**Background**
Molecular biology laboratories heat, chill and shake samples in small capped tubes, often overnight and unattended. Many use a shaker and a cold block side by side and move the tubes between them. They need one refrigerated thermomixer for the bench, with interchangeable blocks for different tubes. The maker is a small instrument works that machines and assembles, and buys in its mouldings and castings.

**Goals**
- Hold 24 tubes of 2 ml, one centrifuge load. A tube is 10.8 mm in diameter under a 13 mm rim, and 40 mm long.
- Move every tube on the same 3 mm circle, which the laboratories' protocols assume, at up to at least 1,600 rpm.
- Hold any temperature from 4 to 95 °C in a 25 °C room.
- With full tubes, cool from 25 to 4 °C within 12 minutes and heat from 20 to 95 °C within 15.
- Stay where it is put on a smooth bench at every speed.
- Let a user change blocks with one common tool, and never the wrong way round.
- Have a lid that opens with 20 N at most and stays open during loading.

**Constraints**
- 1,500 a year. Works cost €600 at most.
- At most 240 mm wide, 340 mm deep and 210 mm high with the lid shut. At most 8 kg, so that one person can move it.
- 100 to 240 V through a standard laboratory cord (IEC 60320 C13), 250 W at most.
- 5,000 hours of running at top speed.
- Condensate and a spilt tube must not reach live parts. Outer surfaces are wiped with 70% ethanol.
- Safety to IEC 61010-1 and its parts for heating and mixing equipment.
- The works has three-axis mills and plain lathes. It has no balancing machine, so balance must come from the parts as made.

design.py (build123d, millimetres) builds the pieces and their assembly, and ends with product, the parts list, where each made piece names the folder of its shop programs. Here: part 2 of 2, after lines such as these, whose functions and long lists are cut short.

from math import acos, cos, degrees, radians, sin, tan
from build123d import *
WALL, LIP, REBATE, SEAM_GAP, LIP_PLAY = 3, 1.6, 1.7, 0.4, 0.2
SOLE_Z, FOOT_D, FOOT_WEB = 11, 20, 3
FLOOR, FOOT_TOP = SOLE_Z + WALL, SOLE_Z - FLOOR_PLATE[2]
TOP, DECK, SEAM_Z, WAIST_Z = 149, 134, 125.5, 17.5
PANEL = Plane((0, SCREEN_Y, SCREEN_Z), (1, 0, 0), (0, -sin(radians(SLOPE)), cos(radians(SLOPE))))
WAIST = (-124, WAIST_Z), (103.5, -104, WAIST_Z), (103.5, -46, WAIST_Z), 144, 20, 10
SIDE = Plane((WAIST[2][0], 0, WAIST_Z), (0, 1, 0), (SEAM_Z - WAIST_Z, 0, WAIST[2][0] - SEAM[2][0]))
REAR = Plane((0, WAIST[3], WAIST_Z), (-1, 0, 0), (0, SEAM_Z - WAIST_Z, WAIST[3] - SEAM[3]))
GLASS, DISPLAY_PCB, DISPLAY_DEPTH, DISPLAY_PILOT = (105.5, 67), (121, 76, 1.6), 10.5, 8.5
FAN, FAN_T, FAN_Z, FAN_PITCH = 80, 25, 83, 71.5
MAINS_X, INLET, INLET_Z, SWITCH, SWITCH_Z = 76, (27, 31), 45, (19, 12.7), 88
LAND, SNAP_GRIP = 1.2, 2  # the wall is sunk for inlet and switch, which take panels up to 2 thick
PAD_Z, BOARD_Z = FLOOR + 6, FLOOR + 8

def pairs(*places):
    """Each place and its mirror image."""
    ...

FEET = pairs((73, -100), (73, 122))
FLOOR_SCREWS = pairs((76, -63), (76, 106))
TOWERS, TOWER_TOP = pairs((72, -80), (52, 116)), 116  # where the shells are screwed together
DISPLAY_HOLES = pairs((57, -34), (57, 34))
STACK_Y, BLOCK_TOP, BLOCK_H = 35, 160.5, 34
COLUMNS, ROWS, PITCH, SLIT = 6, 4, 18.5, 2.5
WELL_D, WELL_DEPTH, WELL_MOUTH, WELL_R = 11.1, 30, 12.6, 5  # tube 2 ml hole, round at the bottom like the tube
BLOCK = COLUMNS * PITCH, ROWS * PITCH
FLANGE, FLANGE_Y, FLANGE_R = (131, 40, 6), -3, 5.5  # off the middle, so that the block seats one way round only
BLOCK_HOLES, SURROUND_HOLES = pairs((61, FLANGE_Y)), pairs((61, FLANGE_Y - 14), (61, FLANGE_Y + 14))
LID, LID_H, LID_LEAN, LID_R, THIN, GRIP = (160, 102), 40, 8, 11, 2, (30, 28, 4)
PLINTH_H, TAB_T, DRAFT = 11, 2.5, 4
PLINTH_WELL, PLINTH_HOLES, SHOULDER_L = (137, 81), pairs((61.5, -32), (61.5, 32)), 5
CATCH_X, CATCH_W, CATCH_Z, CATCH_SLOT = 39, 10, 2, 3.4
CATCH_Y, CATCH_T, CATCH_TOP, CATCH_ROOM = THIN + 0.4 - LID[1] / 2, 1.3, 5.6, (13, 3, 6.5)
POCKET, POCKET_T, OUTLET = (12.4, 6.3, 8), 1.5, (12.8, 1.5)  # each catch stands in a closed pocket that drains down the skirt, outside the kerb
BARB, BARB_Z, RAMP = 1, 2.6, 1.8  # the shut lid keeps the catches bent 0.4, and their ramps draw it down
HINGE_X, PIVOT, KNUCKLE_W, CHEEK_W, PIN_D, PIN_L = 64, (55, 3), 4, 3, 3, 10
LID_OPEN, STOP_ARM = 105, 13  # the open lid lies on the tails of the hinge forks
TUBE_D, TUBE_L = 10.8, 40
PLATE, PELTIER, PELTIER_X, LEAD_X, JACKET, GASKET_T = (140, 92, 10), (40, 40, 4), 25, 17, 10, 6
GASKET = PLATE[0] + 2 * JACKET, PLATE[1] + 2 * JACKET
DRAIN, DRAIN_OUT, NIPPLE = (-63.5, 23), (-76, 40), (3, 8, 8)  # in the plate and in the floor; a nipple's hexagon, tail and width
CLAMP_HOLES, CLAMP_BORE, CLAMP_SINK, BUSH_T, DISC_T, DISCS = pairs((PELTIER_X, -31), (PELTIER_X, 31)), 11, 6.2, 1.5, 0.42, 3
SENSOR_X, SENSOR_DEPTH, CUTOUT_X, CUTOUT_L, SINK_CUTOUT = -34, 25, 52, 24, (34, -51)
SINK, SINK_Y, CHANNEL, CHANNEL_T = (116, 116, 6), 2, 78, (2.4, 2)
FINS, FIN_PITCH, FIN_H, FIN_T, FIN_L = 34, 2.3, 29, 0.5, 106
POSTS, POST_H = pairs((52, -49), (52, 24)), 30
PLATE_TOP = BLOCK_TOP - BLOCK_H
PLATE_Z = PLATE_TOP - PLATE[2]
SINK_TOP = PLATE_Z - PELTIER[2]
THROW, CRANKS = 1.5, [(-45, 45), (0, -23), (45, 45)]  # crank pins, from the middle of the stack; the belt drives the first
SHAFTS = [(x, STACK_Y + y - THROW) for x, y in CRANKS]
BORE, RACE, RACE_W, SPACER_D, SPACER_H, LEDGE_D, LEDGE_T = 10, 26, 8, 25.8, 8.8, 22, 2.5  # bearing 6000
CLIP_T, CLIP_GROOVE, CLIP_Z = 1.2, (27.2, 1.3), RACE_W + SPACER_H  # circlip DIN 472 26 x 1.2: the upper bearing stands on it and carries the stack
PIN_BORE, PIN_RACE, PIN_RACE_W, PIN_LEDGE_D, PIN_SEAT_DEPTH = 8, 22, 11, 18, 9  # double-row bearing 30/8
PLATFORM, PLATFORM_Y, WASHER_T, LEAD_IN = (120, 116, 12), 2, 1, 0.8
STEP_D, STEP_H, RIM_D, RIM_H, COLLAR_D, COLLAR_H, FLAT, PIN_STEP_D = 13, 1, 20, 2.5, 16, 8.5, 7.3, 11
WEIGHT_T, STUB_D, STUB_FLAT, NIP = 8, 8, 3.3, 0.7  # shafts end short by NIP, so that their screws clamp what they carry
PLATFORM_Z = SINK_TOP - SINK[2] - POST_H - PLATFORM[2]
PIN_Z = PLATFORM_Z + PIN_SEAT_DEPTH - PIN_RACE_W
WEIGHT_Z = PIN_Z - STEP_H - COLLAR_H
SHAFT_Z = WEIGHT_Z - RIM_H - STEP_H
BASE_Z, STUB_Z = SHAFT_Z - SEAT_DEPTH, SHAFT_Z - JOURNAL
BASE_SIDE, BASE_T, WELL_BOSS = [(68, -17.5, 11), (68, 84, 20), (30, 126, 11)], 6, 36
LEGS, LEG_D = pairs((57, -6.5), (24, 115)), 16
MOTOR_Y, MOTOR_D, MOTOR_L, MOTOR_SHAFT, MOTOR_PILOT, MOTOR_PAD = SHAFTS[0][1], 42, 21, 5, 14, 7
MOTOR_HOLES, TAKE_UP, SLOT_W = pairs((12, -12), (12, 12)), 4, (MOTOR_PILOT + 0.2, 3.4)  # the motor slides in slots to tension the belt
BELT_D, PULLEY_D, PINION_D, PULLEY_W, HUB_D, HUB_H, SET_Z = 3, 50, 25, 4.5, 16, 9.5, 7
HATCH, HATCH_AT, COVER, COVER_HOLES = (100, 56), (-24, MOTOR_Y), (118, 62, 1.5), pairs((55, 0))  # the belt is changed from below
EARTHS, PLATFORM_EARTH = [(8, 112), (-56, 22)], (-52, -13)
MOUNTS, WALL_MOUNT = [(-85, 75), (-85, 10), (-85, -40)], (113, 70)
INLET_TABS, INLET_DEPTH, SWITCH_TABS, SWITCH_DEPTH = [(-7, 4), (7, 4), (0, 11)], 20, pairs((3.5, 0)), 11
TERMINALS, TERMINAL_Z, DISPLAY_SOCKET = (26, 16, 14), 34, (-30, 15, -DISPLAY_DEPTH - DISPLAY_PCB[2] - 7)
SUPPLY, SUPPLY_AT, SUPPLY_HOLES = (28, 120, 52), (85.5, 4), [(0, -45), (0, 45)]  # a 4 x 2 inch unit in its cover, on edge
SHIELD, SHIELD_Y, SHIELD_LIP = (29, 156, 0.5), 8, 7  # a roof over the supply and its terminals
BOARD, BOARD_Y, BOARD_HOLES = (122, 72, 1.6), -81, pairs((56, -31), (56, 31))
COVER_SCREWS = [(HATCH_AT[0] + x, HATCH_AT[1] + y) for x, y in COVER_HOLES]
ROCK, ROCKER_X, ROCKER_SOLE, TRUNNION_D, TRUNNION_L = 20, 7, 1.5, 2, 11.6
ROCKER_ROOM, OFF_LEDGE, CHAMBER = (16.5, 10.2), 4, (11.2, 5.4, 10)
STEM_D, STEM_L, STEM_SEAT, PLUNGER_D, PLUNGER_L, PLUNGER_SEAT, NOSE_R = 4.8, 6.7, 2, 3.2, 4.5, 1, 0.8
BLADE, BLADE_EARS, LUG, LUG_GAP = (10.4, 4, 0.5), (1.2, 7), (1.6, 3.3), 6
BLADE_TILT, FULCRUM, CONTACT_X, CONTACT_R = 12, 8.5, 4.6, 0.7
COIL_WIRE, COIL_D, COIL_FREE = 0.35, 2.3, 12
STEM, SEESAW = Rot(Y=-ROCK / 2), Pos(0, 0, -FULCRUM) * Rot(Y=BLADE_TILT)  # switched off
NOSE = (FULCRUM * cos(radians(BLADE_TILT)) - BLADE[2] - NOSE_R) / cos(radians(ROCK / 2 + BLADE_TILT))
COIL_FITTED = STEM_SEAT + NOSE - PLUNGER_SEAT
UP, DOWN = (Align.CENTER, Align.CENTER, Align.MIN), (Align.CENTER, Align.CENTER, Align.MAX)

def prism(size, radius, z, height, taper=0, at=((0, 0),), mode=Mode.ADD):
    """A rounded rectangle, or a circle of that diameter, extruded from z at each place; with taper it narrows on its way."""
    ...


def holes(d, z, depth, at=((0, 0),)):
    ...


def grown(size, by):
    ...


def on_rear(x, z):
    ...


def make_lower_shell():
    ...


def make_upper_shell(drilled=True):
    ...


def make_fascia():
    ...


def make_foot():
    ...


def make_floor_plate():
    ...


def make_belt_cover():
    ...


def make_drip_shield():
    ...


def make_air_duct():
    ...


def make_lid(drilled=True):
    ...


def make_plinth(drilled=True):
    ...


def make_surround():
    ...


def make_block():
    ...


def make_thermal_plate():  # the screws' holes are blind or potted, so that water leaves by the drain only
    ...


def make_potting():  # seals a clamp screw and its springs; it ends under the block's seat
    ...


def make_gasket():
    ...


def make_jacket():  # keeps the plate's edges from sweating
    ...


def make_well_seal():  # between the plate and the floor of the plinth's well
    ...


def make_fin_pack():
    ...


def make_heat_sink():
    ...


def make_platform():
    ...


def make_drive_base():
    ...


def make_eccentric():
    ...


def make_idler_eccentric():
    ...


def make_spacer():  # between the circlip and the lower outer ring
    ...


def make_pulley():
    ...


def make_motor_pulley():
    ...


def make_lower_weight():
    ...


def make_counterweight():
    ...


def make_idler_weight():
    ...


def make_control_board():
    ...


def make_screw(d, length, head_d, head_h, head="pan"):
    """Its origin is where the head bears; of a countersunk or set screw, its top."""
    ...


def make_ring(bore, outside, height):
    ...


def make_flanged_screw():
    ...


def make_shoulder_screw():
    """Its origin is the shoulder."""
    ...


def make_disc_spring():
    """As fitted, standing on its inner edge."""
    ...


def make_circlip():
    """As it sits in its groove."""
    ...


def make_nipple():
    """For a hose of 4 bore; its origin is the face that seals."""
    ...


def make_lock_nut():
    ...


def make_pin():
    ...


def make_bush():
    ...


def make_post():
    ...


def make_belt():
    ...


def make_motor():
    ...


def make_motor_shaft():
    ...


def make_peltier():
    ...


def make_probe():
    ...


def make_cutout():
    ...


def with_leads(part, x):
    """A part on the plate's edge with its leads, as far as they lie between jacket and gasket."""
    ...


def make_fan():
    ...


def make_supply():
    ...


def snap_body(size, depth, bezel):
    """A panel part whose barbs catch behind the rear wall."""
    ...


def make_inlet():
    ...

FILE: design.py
def make_switch():
    """One tab ends inside as the blade's fulcrum and rest, the other as the fixed contact."""
    shell = snap_body(SWITCH, SWITCH_DEPTH, 1.1)
    on_ledge = ROCKER_X * sin(radians(ROCK)) + ROCKER_SOLE * cos(radians(ROCK))
    with BuildPart() as switch:
        add(shell)
        prism(ROCKER_ROOM, 0.3, 2, -2 - ROCKER_SOLE, mode=Mode.SUBTRACT)  # the rocker stops on a ledge at each end
        prism((ROCKER_ROOM[0] - OFF_LEDGE, ROCKER_ROOM[1]), 0.3, 0, -on_ledge, at=[(OFF_LEDGE / 2, 0)], mode=Mode.SUBTRACT)
        Box(*CHAMBER, align=DOWN, mode=Mode.SUBTRACT)
        Box(*grown(BLADE_EARS, 0.15), CHAMBER[2], align=DOWN, mode=Mode.SUBTRACT)
        Cylinder(TRUNNION_D / 2, TRUNNION_L + 0.2, rotation=(90, 0, 0), mode=Mode.SUBTRACT)
        with BuildSketch(Plane.XZ):
            Polygon((-0.6, -CHAMBER[2]), (0.6, -CHAMBER[2]), (0, -FULCRUM), align=None)
            contact = (SEESAW * Pos(CONTACT_X, 0, -CONTACT_R)).position
            with Locations(*pairs((contact.X, contact.Z))):
                Circle(CONTACT_R)
        extrude(amount=BLADE[1] / 2, both=True)
        with Locations(*[(x, y, -SWITCH_DEPTH) for x, y in SWITCH_TABS]):
            Box(0.8, 4.8, 7, align=DOWN)
    return switch.part


def make_rocker():
    with BuildPart() as rocker:
        with BuildSketch(Plane.XZ):
            Polygon((-ROCKER_X, -ROCKER_SOLE), (ROCKER_X, -ROCKER_SOLE), (ROCKER_X, 5.5), (0, 3.2), (-ROCKER_X, 3), align=None)
        extrude(amount=5.05, both=True)
        Cylinder(TRUNNION_D / 2 - 0.03, TRUNNION_L, rotation=(90, 0, 0))
        with Locations(STEM):  # guides the plunger and seats its spring
            Cylinder(STEM_D / 2, STEM_L, align=DOWN)
            with Locations((0, 0, STEM_SEAT)):
                Cylinder(PLUNGER_D / 2, STEM_SEAT + STEM_L, align=DOWN, mode=Mode.SUBTRACT)
    return rocker.part


def make_plunger():
    """A cup for the spring; its origin is the centre of its round nose."""
    radius, flank = PLUNGER_D / 2 - 0.04, NOSE_R * sin(radians(45))
    with BuildPart() as plunger:
        with BuildSketch(Plane.XZ):
            with BuildLine():
                nose = CenterArc((0, 0), NOSE_R, -90, 45)
                Polyline(nose @ 1, (radius, radius - 2 * flank), (radius, PLUNGER_L), (0, PLUNGER_L), nose @ 0)
            make_face()
        revolve()
        holes(COIL_D + 0.1, PLUNGER_SEAT, PLUNGER_L)
    return plunger.part


def make_contact_blade():
    """A see-saw. Its ears keep it on the fulcrum; by its lugs the rocker's stem forces it over if the contact sticks."""
    with BuildPart() as blade:
        Box(*BLADE, align=UP)
        Box(*BLADE_EARS, BLADE[2], align=UP)
        with GridLocations(LUG_GAP + BLADE[2], 0, 2, 1):
            Box(BLADE[2], *LUG, align=UP)
    return blade.part


def make_display():
    with BuildPart() as display:
        Box(*GLASS, DISPLAY_DEPTH, align=DOWN)
        prism(DISPLAY_PCB, 2, -DISPLAY_DEPTH, -DISPLAY_PCB[2])
        holes(3.2, -DISPLAY_DEPTH, -DISPLAY_PCB[2], DISPLAY_HOLES)
        with Locations(DISPLAY_SOCKET):  # JST XH socket
            Box(12.4, 5.8, 7, align=UP)
    return display.part


def make_tie_mount():
    with BuildPart() as mount:
        prism((19, 19), 1.5, 0, 1)
        prism((7, 9), 1, 0, 4)
        with Locations((0, 0, 1)):
            Box(8, 5, 1.8, align=UP, mode=Mode.SUBTRACT)
    return mount.part


def make_tube():
    """A 2 ml tube with its snap cap shut; its tip is at 0."""
    with BuildPart() as tube:
        prism(TUBE_D, 0, 0, TUBE_L)
        fillet(tube.edges().sort_by(Axis.Z)[0], TUBE_D / 2 - 0.2)
        prism(13, 0, TUBE_L - 1.2, 2.2)
        prism((19, 4), 1, TUBE_L, 1, at=[(1.5, 0)])
        prism((6, 4), 1, TUBE_L, -1.2, at=[(8, 0)])
        holes(TUBE_D - 1.8, 5, TUBE_L - 6)
    return tube.part


if __name__ == "__main__":
    def stack(z, x=0, y=0):
        return Pos(x, STACK_Y + y, z)

    FLIP, ALONG_Y = Rot(X=180), Rot(X=-90)
    tapping, small_tapping = make_screw(3.5, 13, 6.6, 2.9), make_screw(2.9, 9.5, 5.5, 2.4)
    pan_m3, flanged_m4, set_screw = make_screw(3, 8, 5.6, 2.4), make_flanged_screw(), make_screw(4, 5, 4, 0, "set")
    washer, wide_washer, lock_washer = make_ring(4.3, 9, 0.8), make_ring(4.3, 12, WASHER_T), make_ring(4.3, 8, 0.8)
    inner_race, outer_race, spacer, disc = make_ring(BORE, 15.1, RACE_W), make_ring(15.7, RACE, RACE_W), make_spacer(), make_disc_spring()
    foot, post, peltier, stubbed, potting = make_foot(), make_post(), make_peltier(), make_eccentric(), make_potting()
    pulley_z = STUB_Z - HUB_H
    drive, motor = Pos(*SHAFTS[0], pulley_z), Pos(0, MOTOR_Y, BASE_Z + MOTOR_PAD) * Rot(Y=180)
    bearings = [Pos(x, y, z) for z in (SHAFT_Z - RACE_W, BASE_Z) for x, y in SHAFTS]
    springs = [Pos(x, y, z) * Rot(X=turn) for z, turn in ((BASE_Z, 180), (STUB_Z, 0)) for x, y in SHAFTS]
    shaft_ends = [Pos(x, y, STUB_Z - carried) * FLIP for (x, y), carried in zip(SHAFTS, (HUB_H, WEIGHT_T, 0))]
    shaft_ends += [stack(PIN_Z + PIN_RACE_W, x, y) for x, y in CRANKS]
    studs = [*[Pos(x, y, BASE_Z + BASE_T) for x, y in EARTHS], stack(PLATFORM_Z + PLATFORM[2], *PLATFORM_EARTH)]
    clamps = [stack(PLATE_TOP - CLAMP_SINK, x, y) for x, y in CLAMP_HOLES]
    plate_edge = stack(PLATE_Z + PLATE[2] / 2, 0, -PLATE[1] / 2) * Rot(X=90)
    sink_edge = stack(SINK_TOP - SINK[2] / 2, 0, SINK_Y - SINK[1] / 2) * Rot(X=90)
    cutouts = plate_edge * Pos(CUTOUT_X, 0), stack(SINK_TOP - SINK[2], *SINK_CUTOUT) * FLIP
    nipples = stack(PLATE_Z, *DRAIN) * FLIP, Pos(*DRAIN_OUT, SOLE_Z)
    fan, inlet, switch = on_rear(0, FAN_Z), *(on_rear(MAINS_X, z) * Pos(0, 0, -LAND) for z in (INLET_Z, SWITCH_Z))
    plunger, blade = switch * STEM * Pos(0, 0, -NOSE), switch * SEESAW
    coil = plunger * Pos(0, 0, PLUNGER_SEAT)
    duct = fan * Pos(0, 0, -WALL - FAN_T) * Rot(Y=180)
    wall_mount = SIDE.location * Pos(WALL_MOUNT[0], WALL_MOUNT[1] - WAIST_Z, -WALL) * FLIP
    well = (COLUMNS - 1) * PITCH / 2, -(ROWS - 1) * PITCH / 2

    assembly = Compound(children=[
        Pos() * make_lower_shell(),  # Lower shell-1
        Pos() * make_upper_shell(),  # Upper shell-1
        PANEL.location * make_fascia(),  # Fascia-1
        PANEL.location * make_display(),  # Display-1
        *[PANEL.location * Pos(x, y, -DISPLAY_DEPTH - DISPLAY_PCB[2]) * FLIP * small_tapping for x, y in DISPLAY_HOLES],  # Display screw
        *[Pos(x, y, TOWER_TOP - WALL) * FLIP * tapping for x, y in TOWERS],  # Case screw
        Pos(0, 0, FOOT_TOP) * make_floor_plate(),  # Floor plate-1
        *[Pos(x, y, FOOT_TOP) * FLIP * tapping for x, y in FLOOR_SCREWS],  # Floor screw
        Pos(*HATCH_AT, FOOT_TOP - COVER[2]) * make_belt_cover(),  # Belt cover-1
        *[Pos(x, y, FOOT_TOP - COVER[2]) * FLIP * make_screw(3, 4, 5.6, 2.4) for x, y in COVER_SCREWS],  # Cover screw
        *[Pos(x, y) * foot for x, y in FEET],  # Foot
        *[Pos(x, y, FOOT_TOP - FOOT_WEB) * FLIP * washer for x, y in FEET],  # Foot washer
        *[Pos(x, y, FOOT_TOP - FOOT_WEB - 0.8) * FLIP * make_screw(3.5, 16, 6.6, 2.9) for x, y in FEET],  # Foot screw
        Pos(0, 0, BASE_Z) * make_drive_base(),  # Drive base-1
        *[Pos(x, y, FOOT_TOP) * FLIP * lock_washer for x, y in LEGS],  # Base washer
        *[Pos(x, y, FOOT_TOP - 0.8) * FLIP * make_screw(4, 12, 8, 3.1) for x, y in LEGS],  # Base screw
        *[place * outer_race for place in bearings],  # Outer ring
        *[place * inner_race for place in bearings],  # Inner ring
        *[Pos(x, y, BASE_Z + RACE_W) * spacer for x, y in SHAFTS],  # Spacer
        *[Pos(x, y, BASE_Z + CLIP_Z) * make_circlip() for x, y in SHAFTS],  # Circlip
        *[Pos(x, y, SHAFT_Z) * stubbed for x, y in SHAFTS[:2]],  # Eccentric
        Pos(*SHAFTS[2], SHAFT_Z) * make_idler_eccentric(),  # Idler eccentric-1
        *[place * disc for place in springs],  # Bearing spring
        Pos(*SHAFTS[1], STUB_Z - WEIGHT_T) * make_lower_weight(),  # Lower weight-1
        *[place * wide_washer for place in shaft_ends],  # Shaft washer
        *[place * Pos(0, 0, WASHER_T) * flanged_m4 for place in shaft_ends],  # Shaft screw
        drive * make_pulley(),  # Pulley-1
        Pos(0, MOTOR_Y, pulley_z) * make_motor_pulley(),  # Motor pulley-1
        *[Pos(x, MOTOR_Y + flat + 4, pulley_z + SET_Z) * ALONG_Y * make_screw(3, 4, 3, 0, "set") for x, flat in ((SHAFTS[0][0], STUB_FLAT), (0, 2))],  # Set screw
        drive * Pos(0, 0, PULLEY_W / 2) * make_belt(),  # Belt-1
        motor * make_motor(),  # Motor-1
        motor * make_motor_shaft(),  # Motor shaft-1
        *[motor * Pos(x, y, MOTOR_PAD) * make_ring(3.2, 7, 0.5) for x, y in MOTOR_HOLES],  # Motor washer
        *[motor * Pos(x, y, MOTOR_PAD + 0.5) * make_screw(3, 12, 5.6, 2.4) for x, y in MOTOR_HOLES],  # Motor screw
        Pos(*SHAFTS[1], WEIGHT_Z) * make_counterweight(),  # Counterweight-1
        *[Pos(x, y, WEIGHT_Z) * make_idler_weight() for x, y in SHAFTS[::2]],  # Idler weight
        *[Pos(x, y + FLAT + 5, WEIGHT_Z + WEIGHT_T / 2) * ALONG_Y * set_screw for x, y in SHAFTS],  # Weight screw
        *[stack(PIN_Z, x, y) * make_ring(13.1, PIN_RACE, PIN_RACE_W) for x, y in CRANKS],  # Pin outer ring
        *[stack(PIN_Z, x, y) * make_ring(PIN_BORE, 12.5, PIN_RACE_W) for x, y in CRANKS],  # Pin inner ring
        *[place * lock_washer for place in studs],  # Earth washer
        *[place * Pos(0, 0, 0.8) * make_screw(4, 6, 8, 3.1) for place in studs],  # Earth screw
        stack(PLATFORM_Z) * make_platform(),  # Platform-1
        *[stack(PLATFORM_Z + PLATFORM[2], x, y) * post for x, y in POSTS],  # Stand-off
        stack(SINK_TOP) * make_heat_sink(),  # Heat sink-1
        stack(SINK_TOP - SINK[2] - FIN_H, 0, SINK_Y + (SINK[1] - FIN_L) / 2) * make_fin_pack(),  # Fin pack-1
        *[stack(SINK_TOP, x, y) * make_screw(4, 12, 9, 2.5, "countersunk") for x, y in POSTS],  # Sink screw
        *[stack(SINK_TOP, x) * peltier for x in (-PELTIER_X, PELTIER_X)],  # Peltier module
        stack(SINK_TOP) * make_gasket(),  # Gasket-1
        stack(PLATE_Z) * make_thermal_plate(),  # Thermal plate-1
        stack(PLATE_Z) * make_jacket(),  # Jacket-1
        *[place * make_bush() for place in clamps],  # Bush
        *[place * Pos(0, 0, BUSH_T + k * DISC_T) * make_ring(4.2, 8, DISC_T) for k in range(DISCS) for place in clamps],  # Disc spring
        *[place * Pos(0, 0, BUSH_T + DISCS * DISC_T) * make_screw(4, 16, 7.6, 2.2, "button") for place in clamps],  # Clamp screw
        *[place * potting for place in clamps],  # Potting
        plate_edge * Pos(SENSOR_X) * with_leads(make_probe(), 0),  # Probe-1
        sink_edge * Pos(SENSOR_X) * make_probe(),  # Sink probe-1
        cutouts[0] * with_leads(make_cutout(), -CUTOUT_L - 1.5),  # Cut-out-1
        cutouts[1] * make_cutout(),  # Sink cut-out-1
        *[place * Pos(0, 0, 1) * make_screw(3, 6, 5.6, 2.4) for place in cutouts],  # Cut-out screw
        *[place * make_nipple() for place in nipples],  # Drain nipple
        stack(PLATE_TOP) * make_well_seal(),  # Well seal-1
        stack(TOP) * make_plinth(),  # Plinth-1
        *[stack(PLATE_TOP, x, y) * make_shoulder_screw() for x, y in PLINTH_HOLES],  # Plinth screw
        stack(PLATE_TOP) * make_block(),  # Block-1
        stack(PLATE_TOP + FLANGE[2]) * make_surround(),  # Surround-1
        *[stack(PLATE_TOP + FLANGE[2] + TAB_T, x, y) * pan_m3 for x, y in SURROUND_HOLES],  # Surround screw
        *[stack(PLATE_TOP + FLANGE[2], x, y) * make_screw(4, 12, 7, 4, "cap") for x, y in BLOCK_HOLES],  # Block screw
        stack(BLOCK_TOP - WELL_DEPTH, *well) * make_tube(),  # Tube-1
        stack(TOP) * make_lid(),  # Lid-1
        *[stack(TOP + PIVOT[1], side * (HINGE_X + PIN_L / 2), PIVOT[0]) * Rot(Y=-90 * side) * make_pin() for side in (-1, 1)],  # Hinge pin
        fan * Pos(0, 0, -WALL) * make_fan(),  # Fan-1
        *[fan * place * make_screw(4, 40, 8, 3.1) for place in GridLocations(FAN_PITCH, FAN_PITCH, 2, 2)],  # Fan screw
        duct * make_air_duct(),  # Air duct-1
        *[duct * place * Pos(0, 0, THIN) * make_lock_nut() for place in GridLocations(FAN_PITCH, FAN_PITCH, 2, 2)],  # Fan nut
        inlet * make_inlet(),  # Inlet-1
        switch * make_switch(),  # Switch-1
        switch * make_rocker(),  # Rocker-1
        plunger * make_plunger(),  # Plunger-1
        coil * make_ring(COIL_D - 2 * COIL_WIRE, COIL_D, COIL_FITTED),  # Plunger spring-1
        blade * make_contact_blade(),  # Contact blade-1
        Pos(*SUPPLY_AT, PAD_Z) * make_supply(),  # Supply-1
        Pos(*SUPPLY_AT) * Pos(0, SHIELD_Y, PAD_Z + SUPPLY[2]) * make_drip_shield(),  # Drip shield-1
        *[Pos(*SUPPLY_AT) * Pos(x, y, PAD_Z - WALL) * FLIP * make_screw(4, 8, 8, 3.1) for x, y in SUPPLY_HOLES],  # Supply screw
        Pos(0, BOARD_Y, BOARD_Z) * make_control_board(),  # Control board-1
        *[Pos(x, BOARD_Y + y, BOARD_Z + BOARD[2]) * small_tapping for x, y in BOARD_HOLES],  # Board screw
        *[place * make_tie_mount() for place in (*[Pos(x, y, FLOOR) for x, y in MOUNTS], wall_mount)],  # Tie mount
    ])

    def copies(name, *numbers):
        return [f"{name}-{n}" for n in numbers]

    def four(name):
        return copies(name, 1, 2, 3, 4)

    def made(name, material, finish):
        return {name: {"folder": name.lower().replace(" ", "_"), "material": material, "finish": finish}}

    def unit(name, finish, material, grams, *threads):
        return {"bought": name, "finish": finish, "material": material, "grams": grams, **({"threads": list(threads)} if threads else {})}

    def thread(d, pitch, x, y, z0, z1, male=False):
        return {"male": male, "d": d, "pitch": pitch, "from": [x, y, z0], "to": [x, y, z1]}

    def put(names, way, travel=40):
        return {"put": [names] if isinstance(names, str) else names, "from": list(way), "travel": travel}

    def group(name, first, *steps):
        return {"group": name, "steps": [{"put": [first]}, *steps]}

    def three(name):
        return copies(name, 1, 2, 3)

    def bearing(*numbers):
        return copies("Outer ring", *numbers) + copies("Inner ring", *numbers)

    def shaft(n):
        return [f"Pin inner ring-{n}", f"Weight screw-{n}", *[f"{name}-{k}" for name in ("Inner ring", "Bearing spring", "Shaft washer", "Shaft screw") for k in (n, n + 3)]]

    def hinge(name, on, moves, at, axis=(0, 0, 1), **more):
        return {"name": name, "type": "hinge", "on": on, "moves": moves, "at": list(at), "axis": list(axis), **more}

    ABOVE, BELOW, FRONT, BEHIND = (0, 0, 1), (0, 0, -1), (0, -1, 0), (0, 1, 0)
    INWARD, OUTSIDE = tuple(-PANEL.z_dir), tuple(REAR.z_dir)
    WHITE, STEEL = "#f4f4f4 plastic", "zinc steel"
    pins = [(x, STACK_Y + y, PIN_Z + PIN_RACE_W / 2) for x, y in CRANKS]
    MOTOR = "brushless motor 24 V 15 W 4000 rpm with driver and Hall sensors"
    ROCKER = f"rocker switch 250 V 6 A, 30 N mm, plunger spring 5.8 N as fitted, 1.7 N/mm, {COIL_FREE} free"
    eccentrics = [*copies("Eccentric", 1, 2), "Idler eccentric-1"]
    CATCHES = {"left catch": -CATCH_X, "right catch": CATCH_X}
    PIN_BEARING = "double-row angular contact ball bearing 30/8, 8 x 22 x 11"

    # Wiring
    def socket(ref):
        return {"board": "Control board-1", "ref": ref}

    def end(on, by, at, out, **more):
        return {"on": on, "by": by, "at": list(at), "out": list(out), **more}

    def tab(on, place, x, y, depth):
        return end(on, "spade 4.8", (place * Pos(x, y, -depth)).position, -REAR.z_dir)

    def terminal(x, side, **more):
        at = SUPPLY_AT[0] + x, SUPPLY_AT[1] + side * (SUPPLY[1] + TERMINALS[1]) / 2, PAD_Z + TERMINAL_Z
        return end("Supply-1", "ferrule", at, (0, side, 0), **more)

    def module_lead(n, side):
        return end(f"Peltier module-{n}", "lead", ((2 * n - 3) * PELTIER_X + side * LEAD_X, edge_y, SINK_TOP + 1), FRONT)

    def stud(n, out):
        return end(f"Earth screw-{n}", "ring M4", (studs[n - 1] * Pos(0, 0, 0.8)).position, out, row=ABOVE, after=f"Earth screw-{n}")

    def tie(on, at, along):
        return {"tie": on, "at": list(at), "along": list(along)}

    def mains(name, net, colour, first, second, tied, *run):
        """A sleeved wire; a long one is tied to the side wall, so that a loose end reaches no screw of the case."""
        holds = {"wall": tie("Tie mount-4", (wall_mount * Pos(tied, 0, 6.5)).position, ABOVE)} if tied else {}
        return {"name": name, "after": WIRED, "ends": {"a": first, "b": second}, "holds": holds, "runs": [{"via": ["a", *run, "b"], "cover": "sleeve"}],
                "wires": [[net, "a.1", "b.1", f"0.75 mm2 {colour}", 2]]}

    RIGHT, LEFT = (1, 0, 0), (-1, 0, 0)
    edge_y, WIRED = STACK_Y - GASKET[1] / 2 - 2, "Board screw-4"
    live, neutral, earth = (tab("Inlet-1", inlet, x, y, INLET_DEPTH) for x, y in INLET_TABS)  # IEC 60320 C14: from outside, earth up, live is on the left
    switched, unswitched = (tab("Switch-1", switch, x, y, SWITCH_DEPTH) for x, y in SWITCH_TABS)
    harnesses = [
        mains("Live", "L", "brown", live, unswitched, 1.6, 59, [86, 101, 44], [94, 110, 46], "wall", 52, [88, 112, 94], [75, 110, 94]),
        mains("Switched live", "L1", "brown", switched, terminal(8, 1), -1.6, 42, [88, 108, 86], "wall", 46, [94, 102, 54]),
        mains("Neutral", "N", "blue", neutral, terminal(0, 1), None, 42),
        {"name": "Earth", "after": WIRED, "ends": {"inlet": earth, "stud": stud(1, RIGHT), "supply": terminal(-8, 1)},
         "runs": [["inlet", 80, [76, 100, 52], [73, 104, 40], [58, 104, 35], [38, 107, 34], "stud"], ["stud", 90, [40, 103, 33], [62, 99, 34], [76, 94, 48], "supply"]],
         "wires": [["PE", "inlet.1", "stud.1", "0.75 mm2 green-yellow"], ["PE", "stud.1", "supply.1", "0.75 mm2 green-yellow"]]},
        {"name": "Table earth", "after": WIRED, "ends": {"base": stud(2, LEFT), "table": stud(3, LEFT)},
         "runs": [["base", 78, [-84, 22, 42], [-84, 22, 68], "table"]], "wires": [["PE", "base.1", "table.1", "0.75 mm2 silicone green-yellow"]]},
        {"name": "Supply", "after": WIRED, "ends": {"supply": terminal(6, -1, row=RIGHT, pitch=5), "board": socket("J1")},
         "runs": [{"via": ["supply", 90, [86, -90, 54], [66, -96, 54], [51, -84, 54], "board"], "cover": "twisted"}],
         "wires": [["+24V", "supply.1", "board.1", "AWG18 red", 6.5], ["GND", "supply.2", "board.2", "AWG18 black", 6.5]]},
        {"name": "Module link", "after": "@drive",
         "ends": {"left": module_lead(1, 1), "right": module_lead(2, -1),
                  "cutout": end("Sink cut-out-1", "lead", (cutouts[1] * Pos(-CUTOUT_L, 0, 2)).position, LEFT, row=FRONT, pitch=3)},
         "runs": [["left", 42, [-9, -31, 109], [-5, -21, 102], "cutout"], ["cutout", 41, [0, -21, 102], [4, -32, 106], "right"]],
         "wires": [["LINK_A", "left.1", "cutout.1", "AWG20 silicone red", 5.5], ["LINK_B", "cutout.2", "right.1", "AWG20 silicone black", 5.5]]},
        {"name": "Stack", "after": WIRED,
         "ends": {"left": module_lead(1, -1), "right": module_lead(2, 1), "power": socket("J2"), "sense": socket("J3"),
                  "probe": end("Probe-1", "lead", (SENSOR_X, edge_y, PLATE_Z), FRONT, row=RIGHT),
                  "sink": end("Sink probe-1", "lead", (SENSOR_X, edge_y, SINK_TOP - SINK[2] / 2), FRONT, row=RIGHT),
                  "cutout": end("Cut-out-1", "lead", (CUTOUT_X - CUTOUT_L - 1.5, edge_y, PLATE_Z), FRONT, row=RIGHT, pitch=2)},
         "holds": {**{f"post {n}": tie(f"Stand-off-{n}", (x, STACK_Y + y - 6.5, 92), BELOW) for n, (x, y) in enumerate(POSTS[:2], 1)},
                   **{f"tower {n}": tie("Lower shell-1", (x * 0.87, y, 70), BELOW) for n, (x, y) in enumerate(TOWERS[:2], 1)},
                   "leads": {"at": [-51, -33, 105], "along": [-0.3, 0.4, -1]}, "fork": {"at": [-30, -68, 52], "along": [1, 0.4, 0]}},
         "runs": [["right", 37, [40, -34, 116], [30, -34, 118], "cutout"], ["cutout", 52, [29, -34, 111], [46, -28, 106], "post 2"],
                  ["leads", 21, "post 1"], ["left", 23, [-44, -35, 116], "leads"], ["probe", 35, [-41, -36, 118], "leads"], ["sink", 31, [-41, -36, 112], "leads"],
                  *[{"via": [f"post {n}", 88, [side * 54, -34, 81], [side * 60, -66, 86], f"tower {n}"], "cover": "braid"} for n, side in ((1, -1), (2, 1))],
                  ["tower 2", 70, [52, -74, 60], [28, -60, 56], "power"], {"via": ["tower 1", 48, [-54, -77, 54], "fork"], "cover": "braid"},
                  ["fork", 65, [6, -62, 56], "power"], ["fork", 42, [-12, -57, 47], "sense"]],
         "wires": [["TEC_A", "power.1", "left.1", "AWG20 silicone black", 5.5], ["CUTOUT", "right.1", "cutout.2", "AWG20 silicone red", 5.5],
                   ["TEC_B", "cutout.1", "power.3", "AWG20 silicone red", 5.5],
                   *[[net, lead, f"sense.{n}", f"AWG26 silicone {colour}", 0.001] for n, (net, lead, colour) in enumerate(
                       (("NTC", "probe.1", "white"), ("GND", "probe.2", "white"), ("SINK_NTC", "sink.1", "yellow"), ("GND", "sink.2", "yellow")), 1)]]},
        {"name": "Drain", "after": "Base screw-4",
         "ends": {name: end(f"Drain nipple-{n}", "fitting", (place * Pos(0, 0, sum(NIPPLE[:2]))).position, out)
                  for n, (name, place, out) in enumerate(zip(("plate", "floor"), nipples, (BELOW, ABOVE)), 1)},
         "runs": [["plate", 92, [-71, 53, 80], [-79, 44, 52], "floor"]], "cables": [{"kind": "silicone hose 6x4", "d": 6, "from": "plate", "to": "floor"}]},
        {"name": "Drive", "after": WIRED,
         "ends": {"motor": end("Motor-1", "lead", (0, MOTOR_Y + MOTOR_D / 2, BASE_Z + MOTOR_PAD + 6), BEHIND, row=RIGHT),
                  "fan": end("Fan-1", "lead", (-FAN / 2, WAIST[3] - 6, FAN_Z - 25), LEFT, row=ABOVE), "j4": socket("J4"), "j5": socket("J5")},
         "holds": {"rear": {"at": [-62, 132, 34], "along": LEFT}, "front": {"at": [-64, -60, 42], "along": RIGHT},
                   **{f"m{n}": tie(f"Tie mount-{n}", (x, y, FLOOR + 6.5), FRONT) for n, (x, y) in enumerate(MOUNTS, 1)}},
         "runs": [["motor", 80, [-12, 118, 35], [-38, 131, 34], "rear"], ["fan", 40, "rear"],
                  {"via": ["rear", 80, [-86, 122, 30], [-87, 100, 24], "m1", 66, "m2", 51, "m3", 47, [-82, -58, 34], "front"], "cover": "spiral"}, ["front", 30, "j5"], ["front", 50, "j4"]],
         "wires": [["+24V", "j4.1", "motor.1", "AWG24 red", 0.7], ["GND", "j4.2", "motor.2", "AWG24 black", 0.7], ["PWM", "j4.3", "motor.3", "AWG26 blue", 0.01],
                   ["TACHO", "j4.4", "motor.4", "AWG26 yellow", 0.01], ["+24V", "j5.1", "fan.1", "AWG26 red", 0.21], ["FAN_LOW", "j5.2", "fan.2", "AWG26 black", 0.21],
                   ["FAN_PULSE", "j5.3", "fan.3", "AWG26 yellow", 0.001]]},
        {"name": "Display", "after": WIRED,
         "ends": {"board": socket("J6"), "display": end("Display-1", "JST XH 4", PANEL.from_local_coords(DISPLAY_SOCKET), INWARD, row=RIGHT)},
         "runs": [{"via": ["board", 150, [-38, -110, 58], [-36, -80, 72], [-30, -56, 86], "display"], "cover": "sleeve"}],
         "wires": [[net, f"board.{n}", f"display.{n}", f"AWG26 {colour}", amps]
                   for n, (net, colour, amps) in enumerate((("+5V", "red", 0.25), ("TX", "yellow", 0.001), ("RX", "blue", 0.001), ("GND", "black", 0.25)), 1)]},
    ]

    def act(name, joint, start, stop, grip, at, by, *curve, source="worked"):
        return {"act": name, "joint": joint, "from": start, "to": stop, "grip": grip, "at": list(at), "hold": "Lower shell-1", "by": by, "curve": curve, "source": source}

    lid_grip, catches = (0, STACK_Y - LID[1] / 2 - GRIP[2] + 1, TOP + 14), [["Lid-1", "Plinth-1"]]
    key_socket = stack(PLATE_TOP + FLANGE[2] + 4, *BLOCK_HOLES[0]).position
    acts = [
        act("switch on", "power", 0, ROCK, "Rocker-1", (switch * Pos(6, 0, 5)).position, ["Plunger spring-1", ["Plunger-1", "Contact blade-1"]],
            (0, 3.6), (8, 2.7), (12, -0.4), (19.7, -1.1), (ROCK, 3)),
        act("open lid", "lid", 0, LID_OPEN, "Lid-1", lid_grip, catches, (0, 9), (0.35, 16), (0.6, 5), (1.5, 5), (2.4, 0.4), (65, 0), (LID_OPEN, -0.2)),
        act("tube from hole", "tube", 0, 35, "Tube-1", (well[0], STACK_Y + well[1], BLOCK_TOP + 7), [["Tube-1", "Block-1"]], (0, 0.1), (30, 0.02), (35, 0.01)),
        act("undo block screw", "left screw", 0, 3240, "Block screw-1", key_socket, [["Block screw-1", "Block-1"], "the key's tightening"], (0, 600), (20, 15), (3240, 5),
            source="usual tightening torque"),
        act("lift", "block", 0, 40, "Block-1", (PITCH / 2, STACK_Y - BLOCK[1] / 2, BLOCK_TOP - 4), [], (0, 6), (40, 6)),
        act("shut lid", "lid", LID_OPEN, 0, "Lid-1", lid_grip, catches, (LID_OPEN, 0.2), (65, 0), (2.6, -0.4), (1.6, 11), (1.4, 5), (0.5, 4), (0.3, -3), (0, -2)),
    ]

    product = {
        "name": "Refrigerated thermomixer",
        "yearly": 1500,
        "pieces": {
            **made("Lower shell", "PC-ABS V0", WHITE), **made("Upper shell", "PC-ABS V0", WHITE), **made("Plinth", "PC V0", WHITE),
            **made("Lid", "PC", "#404044 clear"), **made("Fascia", "PC", "#c6c6c8 plastic"), **made("Surround", "PBT-GF30", "black plastic"),
            **made("Foot", "rubber NBR", "black rubber"), **made("Gasket", "foam", "dark grey foam"), **made("Jacket", "foam", "dark grey foam"),
            **made("Well seal", "foam", "dark grey foam"), **made("Potting", "silicone", "light grey rubber"), **made("Drip shield", "PC V0", "black plastic"),
            **made("Belt cover", "galvanised steel DX51D", STEEL),
            **made("Air duct", "PC-ABS V0", "black plastic"), **made("Fin pack", "aluminium 1050-H14", "aluminium"), **made("Floor plate", "galvanised steel DX51D", STEEL),
            **made("Block", "aluminium 6061-T6", "aluminium"), **made("Thermal plate", "aluminium 6061-T6", "aluminium"),
            **made("Heat sink", "aluminium 6063-T6", "aluminium"), **made("Platform", "aluminium 6061-T6", "aluminium"),
            **made("Pulley", "aluminium 6061-T6", "aluminium"), **made("Motor pulley", "aluminium 6061-T6", "aluminium"),
            **made("Spacer", "aluminium 6061-T6", "aluminium"), **made("Drive base", "cast iron", "dark grey paint"),
            **made("Eccentric", "stainless steel 303", "stainless steel"), **made("Idler eccentric", "stainless steel 303", "stainless steel"),
            **made("Counterweight", "mild steel S235", STEEL), **made("Lower weight", "mild steel S235", STEEL), **made("Idler weight", "mild steel S235", STEEL),
            **made("Control board", "FR4", "green"),
            **{name: {"bought": standard} for standard, names in {
                "TAPPING 2.9x9.5": ["Display screw", "Board screw"], "TAPPING 3.5x13": ["Case screw", "Floor screw"], "TAPPING 3.5x16": ["Foot screw"],
                "ISO7045 M3x4": ["Cover screw"], "ISO7045 M3x6": ["Cut-out screw"], "ISO7045 M3x12": ["Motor screw"],
                "ISO7045 M4x6": ["Earth screw"], "ISO7045 M4x8": ["Supply screw"], "ISO7045 M4x12": ["Base screw"], "ISO7045 M4x40": ["Fan screw"],
                "ISO7380 M4x16": ["Clamp screw"], "ISO10642 M4x12": ["Sink screw"],
                "ISO4026 M3x4": ["Set screw"], "ISO4026 M4x5": ["Weight screw"], "ISO7089 M3": ["Motor washer"], "ISO7089 M4": ["Foot washer"], "ISO10511 M4": ["Fan nut"],
                "BEARING 6000": ["Outer ring", "Inner ring"]}.items() for name in names},
            **{name: {"bought": standard, "finish": "stainless steel", "material": "stainless steel 304"}  # they stand in the well's condensate
               for name, standard in (("Block screw", "ISO4762 M4x12"), ("Surround screw", "ISO7045 M3x8"))},
            "Pin outer ring": unit(PIN_BEARING, "steel", "bearing steel 100Cr6", 14), "Pin inner ring": unit(PIN_BEARING, "steel", "bearing steel 100Cr6", 6),
            "Bearing spring": unit("disc spring DIN 2093 20 x 10.2 x 0.5, 220 N as fitted", "blackened steel", "spring steel", 0.9),
            "Circlip": {**unit("internal circlip DIN 472 26 x 1.2", "blackened steel", "spring steel", 1.6), "flexible": True},
            "Plinth screw": unit("shoulder screw DIN 923 M3 x 5", "stainless steel", "stainless steel 304", 1.2, thread(3, 0.5, 0, 0, 0, -4.5, True)),
            "Drain nipple": unit("hose nipple M5 with sealing ring, for 4 mm bore", "stainless steel", "stainless steel 303", 2, thread(5, 0.8, 0, 0, 0, -4, True)),
            "Shaft screw": unit("flanged button head screw ISO 7380-2 M4 x 8", STEEL, "steel", 1.5, thread(4, 0.7, 0, 0, 0, -8, True)),
            "Shaft washer": unit("wide washer ISO 7093 M4", STEEL, "steel", 0.8),

            **{name: unit("serrated lock washer DIN 6798 M4", STEEL, "steel", 0.2) for name in ("Earth washer", "Base washer")},
            "Hinge pin": unit("knurled pin 3 x 10", "stainless steel", "stainless steel 303", 0.6),
            "Disc spring": unit("disc spring DIN 2093 8 x 4.2 x 0.4, 210 N", "blackened steel", "spring steel", 0.1),  # nested in threes and drawn flat
            "Bush": unit("insulating shoulder washer M4", "black plastic", "PPS-GF40", 0.2),
            "Stand-off": unit("hexagon stand-off M4 x 30, male-female", "brass", "brass", 10, thread(4, 0.7, 0, 0, 0, -8, True), thread(4, 0.7, 0, 0, POST_H, POST_H - 10)),
            "Belt": unit("round belt 3 mm, endless, stretched 8%", "#2f8f4f rubber", "rubber PU", 2),
            "Motor": unit(MOTOR, STEEL, "steel", 120, *[thread(3, 0.5, x, y, 0, -6) for x, y in MOTOR_HOLES]),
            "Motor shaft": unit(MOTOR, "steel", "steel", 7),
            "Peltier module": unit("Peltier module 40 x 40, 12 V 52 W, edge-sealed, 150 C", "white ceramic", "alumina", 22),
            **{name: unit("thermistor probe NTC 10k, 3 x 25", "stainless steel", "stainless steel 304", 1) for name in ("Probe", "Sink probe")},
            "Cut-out": unit("bimetal thermal cut-out 120 C 10 A", "stainless steel", "stainless steel 304", 3),
            "Sink cut-out": unit("bimetal thermal cut-out 80 C 10 A", "stainless steel", "stainless steel 304", 3),
            "Fan": unit("fan 80 x 25, 24 V 5 W, 100 Pa, with tacho", "black plastic", "PBT-GF30", 105),
            "Supply": unit("enclosed switching power supply 100-240 V to 24 V 250 W", "aluminium", "aluminium", 330, *[thread(4, 0.7, x, y, 0, 7) for x, y in SUPPLY_HOLES]),
            "Inlet": unit("mains inlet IEC C14 with fuse 5 x 20, 250 V 3 A", "black plastic", "PA6 V0", 16),
            "Switch": unit(ROCKER, "black plastic", "PA6 V0", 4),
            "Rocker": unit(ROCKER, "black plastic", "PA6 V0", 1),
            "Plunger": unit(ROCKER, WHITE, "PA6 V0", 0.03),
            "Plunger spring": unit(ROCKER, "steel", "spring steel", 0.07),
            "Contact blade": unit(ROCKER, "silver", "brass C260", 0.2),
            "Display": unit("touch display 4.3 inch, serial, 5 V 1.2 W", "#08ccf4 plastic", "glass", 110),
            "Tie mount": unit("self-adhesive cable tie mount 19 x 19", WHITE, "PA6", 0.7),
            "Tube": {**unit("microtube 2 ml with snap cap", "clear", "PP medical", 1.1), "prop": True},
        },
        "bodies": {
            "frame": ["Lower shell-1"],
            "rotor": ["Motor shaft-1", "Motor pulley-1", "Set screw-2"],
            "crank": ["Eccentric-1", *shaft(1), "Idler weight-1", "Pulley-1", "Set screw-1"],
            "front idler": ["Eccentric-2", *shaft(2), "Counterweight-1", "Lower weight-1"],
            "right idler": ["Idler eccentric-1", *shaft(3), "Idler weight-2"],
            "table": ["Platform-1", *three("Pin outer ring"), "Earth washer-3", "Earth screw-3", *four("Stand-off"), "Heat sink-1", "Fin pack-1", *four("Sink screw"),
                      *copies("Peltier module", 1, 2), "Gasket-1", "Thermal plate-1", "Jacket-1", *four("Bush"), *copies("Disc spring", *range(1, 4 * DISCS + 1)), *four("Clamp screw"),
                      *four("Potting"), "Probe-1", "Sink probe-1", "Cut-out-1", "Sink cut-out-1", *copies("Cut-out screw", 1, 2), "Drain nipple-1",
                      "Well seal-1", "Plinth-1", *four("Plinth screw"), *copies("Hinge pin", 1, 2)],
            "block": ["Block-1", "Surround-1", *four("Surround screw")],
            "left screw": ["Block screw-1"], "right screw": ["Block screw-2"], "tube": ["Tube-1"], "lid": ["Lid-1"],
            "rocker": ["Rocker-1", "Plunger spring-1"], "plunger": ["Plunger-1"], "contact": ["Contact blade-1"],
        },
        "joins": [
            *[[name, "Heat sink-1", "glue"] for name in ("Fin pack-1", "Sink probe-1")],
            *[[name, "Thermal plate-1", "glue"] for name in ("Jacket-1", "Well seal-1", "Probe-1", *four("Potting"))],
            ["Fascia-1", "Upper shell-1", "glue"], ["Drip shield-1", "Supply-1", "glue"],
            ["Inlet-1", "Lower shell-1", "snap"], ["Switch-1", "Lower shell-1", "snap"], *[[name, "Lower shell-1", "glue"] for name in four("Tie mount")],
            *[[f"Hinge pin-{n}", "Plinth-1", "press"] for n in (1, 2)],
            *[[f"Outer ring-{n}", "Drive base-1", "press"] for n in range(1, 7)], *[[name, "Platform-1", "glue"] for name in three("Pin outer ring")],
            *[[ring, name, "glue"] for ring, name in zip(three("Inner ring"), eccentrics)],
        ],
        "joints": [
            hinge("motor", "frame", "rotor", (0, MOTOR_Y, BASE_Z)),
            *[hinge(name, "frame", name, (*at, SHAFT_Z)) for name, at in zip(("crank", "front idler", "right idler"), SHAFTS)],
            hinge("orbit", "crank", "table", pins[0]),
            hinge("lid", "table", "lid", (0, STACK_Y + PIVOT[0], TOP + PIVOT[1]), (-1, 0, 0), range=[0, LID_OPEN], holds_by=["Lid-1", "Plinth-1"]),
            *[{"name": name, "type": "screw", "on": "table", "moves": name, "at": [x, STACK_Y + y, PLATE_TOP], "axis": ABOVE, "pitch": 0.7,
               "range": [0, 3240], "comes_out": True, "after": {"lid": LID_OPEN}} for name, (x, y) in zip(("left screw", "right screw"), BLOCK_HOLES)],
            {"name": "block", "type": "slide", "on": "table", "moves": "block", "at": [0, STACK_Y, PLATE_TOP], "axis": ABOVE, "range": [0, 40], "comes_out": True, "holds_by": "hand",
             "after": {"lid": LID_OPEN, "left screw": 3240, "right screw": 3240}},
            {"name": "tube", "type": "slide", "on": "block", "moves": "tube", "at": [well[0], STACK_Y + well[1], BLOCK_TOP], "axis": ABOVE,
             "range": [0, 35], "comes_out": True, "after": {"lid": LID_OPEN}},
            hinge("power", "frame", "rocker", switch.position, tuple(REAR.y_dir), range=[0, ROCK], holds_by=["Plunger-1", "Contact blade-1"]),
            {"name": "plunger", "type": "slide", "on": "rocker", "moves": "plunger", "at": list(plunger.position), "axis": list(plunger.z_axis.direction), "range": [0, 0.5]},
            hinge("contact", "frame", "contact", blade.position, -REAR.y_dir, range=[0, 2 * BLADE_TILT]),
        ],
        "stops": [{"joint": joint, "at": angle, "between": pair} for joint, swing, *pair in (
            ("lid", LID_OPEN, "Lid-1", "Plinth-1"), ("power", ROCK, "Rocker-1", "Switch-1"), ("contact", 2 * BLADE_TILT, "Contact blade-1", "Switch-1")) for angle in (0, swing)],
        "limbs": [{"name": name, "of": "Plinth-1", "box": [[x - 5.6, CATCH_Y - BARB - 0.03, 0.1 - POCKET[2]], [x + 5.6, CATCH_Y + 2, CATCH_TOP + 0.5]],
                   "at": [x, STACK_Y + CATCH_Y + 0.2 + CATCH_T / 2, TOP - POCKET[2]], "axis": LEFT, "range": [0, 5]} for name, x in CATCHES.items()],
        "followers": [*[{"joint": name, "between": ["Plinth-1", "Lid-1"], "toward": -1} for name in CATCHES],
                      {"joint": "contact", "between": ["Contact blade-1", "Rocker-1"], "pushed": True},
                      {"joint": "plunger", "between": ["Plunger-1", "Contact blade-1"], "toward": -1}],
        "springs": [{"copy": "Plunger spring-1", "from": ["plunger", list(coil.position)], "to": ["rocker", list((coil * Pos(0, 0, COIL_FITTED)).position)]}],
        "loops": [{"between": ["table", name], "at": at, "axis": ABOVE} for name, at in zip(("front idler", "right idler"), pins[1:])],
        "couples": [{"follows": "crank", "drive": "motor", "between": ["Pulley-1", "Motor pulley-1"], "belt": "Belt-1"}],
        "order": [
            group("table", "Platform-1", put(four("Stand-off"), ABOVE), put("Earth washer-3", ABOVE), put("Earth screw-3", ABOVE)),
            group("plate", "Thermal plate-1", put("Drain nipple-1", BELOW), put(["Probe-1", "Cut-out-1"], FRONT), put("Cut-out screw-1", FRONT), put("Jacket-1", ABOVE)),
            group("sink", "Heat sink-1", put(["Fin pack-1", "Sink cut-out-1"], BELOW), put("Cut-out screw-2", BELOW), put("Sink probe-1", FRONT)),
            group("drive", "Drive base-1", put(bearing(1, 2, 3), BELOW), put(three("Circlip"), BELOW), put(three("Spacer"), BELOW), put(bearing(4, 5, 6), BELOW),
                  put(["Motor-1", "Motor shaft-1"], ABOVE), put(four("Motor washer"), BELOW), put(four("Motor screw"), BELOW),
                  put(eccentrics, ABOVE, 50), put(three("Bearing spring"), BELOW), put(copies("Bearing spring", 4, 5, 6), BELOW),
                  put(["Lower weight-1", "Pulley-1", "Motor pulley-1"], BELOW), put(three("Shaft washer"), BELOW), put(three("Shaft screw"), BELOW),
                  put(["Counterweight-1", *copies("Idler weight", 1, 2)], ABOVE), put(copies("Set screw", 1, 2) + three("Weight screw"), BEHIND, 10),
                  {"put": ["Belt-1"], "in_place": "wound"}, put(copies("Earth washer", 1, 2), ABOVE), put(copies("Earth screw", 1, 2), ABOVE),
                  put(three("Pin outer ring") + three("Pin inner ring"), ABOVE), put(copies("Shaft washer", 4, 5, 6), ABOVE), put(copies("Shaft screw", 4, 5, 6), ABOVE),
                  put("@table", ABOVE), put("@sink", ABOVE), put(four("Sink screw"), ABOVE), put(copies("Peltier module", 1, 2), ABOVE), put("Gasket-1", ABOVE),
                  put("@plate", ABOVE), put(four("Bush"), ABOVE), *[put(copies("Disc spring", *range(4 * k + 1, 4 * k + 5)), ABOVE) for k in range(DISCS)],
                  put(four("Clamp screw"), ABOVE), {"put": four("Potting"), "in_place": "poured"}, put("Well seal-1", ABOVE)),
            group("hood", "Upper shell-1", put("Display-1", INWARD), put(four("Display screw"), INWARD), put("Fascia-1", PANEL.z_dir)),
            group("block", "Block-1", put(copies("Block screw", 1, 2), ABOVE, 50), put("Surround-1", ABOVE), put(four("Surround screw"), ABOVE)),
            group("floor", "Floor plate-1", put("Drain nipple-2", ABOVE)),
            {"put": ["Lower shell-1"]}, put("@floor", BELOW), put(four("Floor screw"), BELOW), put(four("Foot"), BELOW), put(four("Foot washer"), BELOW), put(four("Foot screw"), BELOW),
            put(three("Tie mount"), ABOVE, 120), put("Tie mount-4", -SIDE.z_dir, 20), put("Fan-1", ABOVE, 120), put("Air duct-1", ABOVE, 120), put(four("Fan screw"), OUTSIDE),
            put(four("Fan nut"), -REAR.z_dir), put("Inlet-1", OUTSIDE), put(["Switch-1", "Rocker-1", "Plunger-1", "Plunger spring-1", "Contact blade-1"], OUTSIDE),
            put("Supply-1", ABOVE, 120), put(copies("Supply screw", 1, 2), BELOW),
            {"put": ["@drive"], "path": [[0, 0, 4], [0, -31, 0], [0, 0, 130]]}, put(four("Base washer"), BELOW), put(four("Base screw"), BELOW),
            put("Belt cover-1", BELOW), put(copies("Cover screw", 1, 2), BELOW), put("Control board-1", ABOVE, 120), put(four("Board screw"), ABOVE, 110),
            {**put("Drip shield-1", ABOVE, 70), "turn": {"at": [SUPPLY_AT[0] + SHIELD[0] / 2, 0, PAD_Z + SUPPLY[2]], "axis": BEHIND, "angle": 75}},
            put("@hood", ABOVE, 80), put(four("Case screw"), BELOW, 120), put("Plinth-1", ABOVE), put(four("Plinth screw"), ABOVE),
            put("@block", ABOVE), put("Tube-1", ABOVE), {"put": ["Lid-1"], "path": [[0, -1.2, 0], [0, 0, 50]]},
            put("Hinge pin-1", LEFT, 15), put("Hinge pin-2", RIGHT, 15),
        ],
        "harnesses": harnesses,
        "spec": {
            "size": [211, 302, 189], "grams": 6500, "volts": 230, "watts": 200, "rpm": 1800, "range_c": [-10, 100], "hot": {"Thermal plate-1": 100, "Block-1": 100},
            "mates": [["Block-1", "tube 2 hole"]], "wetted": ["Tube-1"], "meets": ["water", "ethanol"],
            "work": [{"drive": "motor", "by": "motor", "out": "crank", "travel": 180, "newtons": 45, "rated": 36}],
            "loads": [{"on": "Platform-1", "newtons": 100, "way": RIGHT, "at": pins[0]}, *[{"in": shell, "bar": 0} for shell in ("Lower shell-1", "Upper shell-1")]],  # the case is vented
            "acts": acts,
        },
        "show": [{"move": {"lid": LID_OPEN, "power": ROCK}, "seconds": 1}, {"move": {"tube": 35}, "seconds": 0.6}, {"move": {"tube": 0}, "seconds": 0.6},
                 {"move": {"lid": 0}, "seconds": 1}, {"move": {"motor": 5760}, "seconds": 3, "steady": True}],
    }
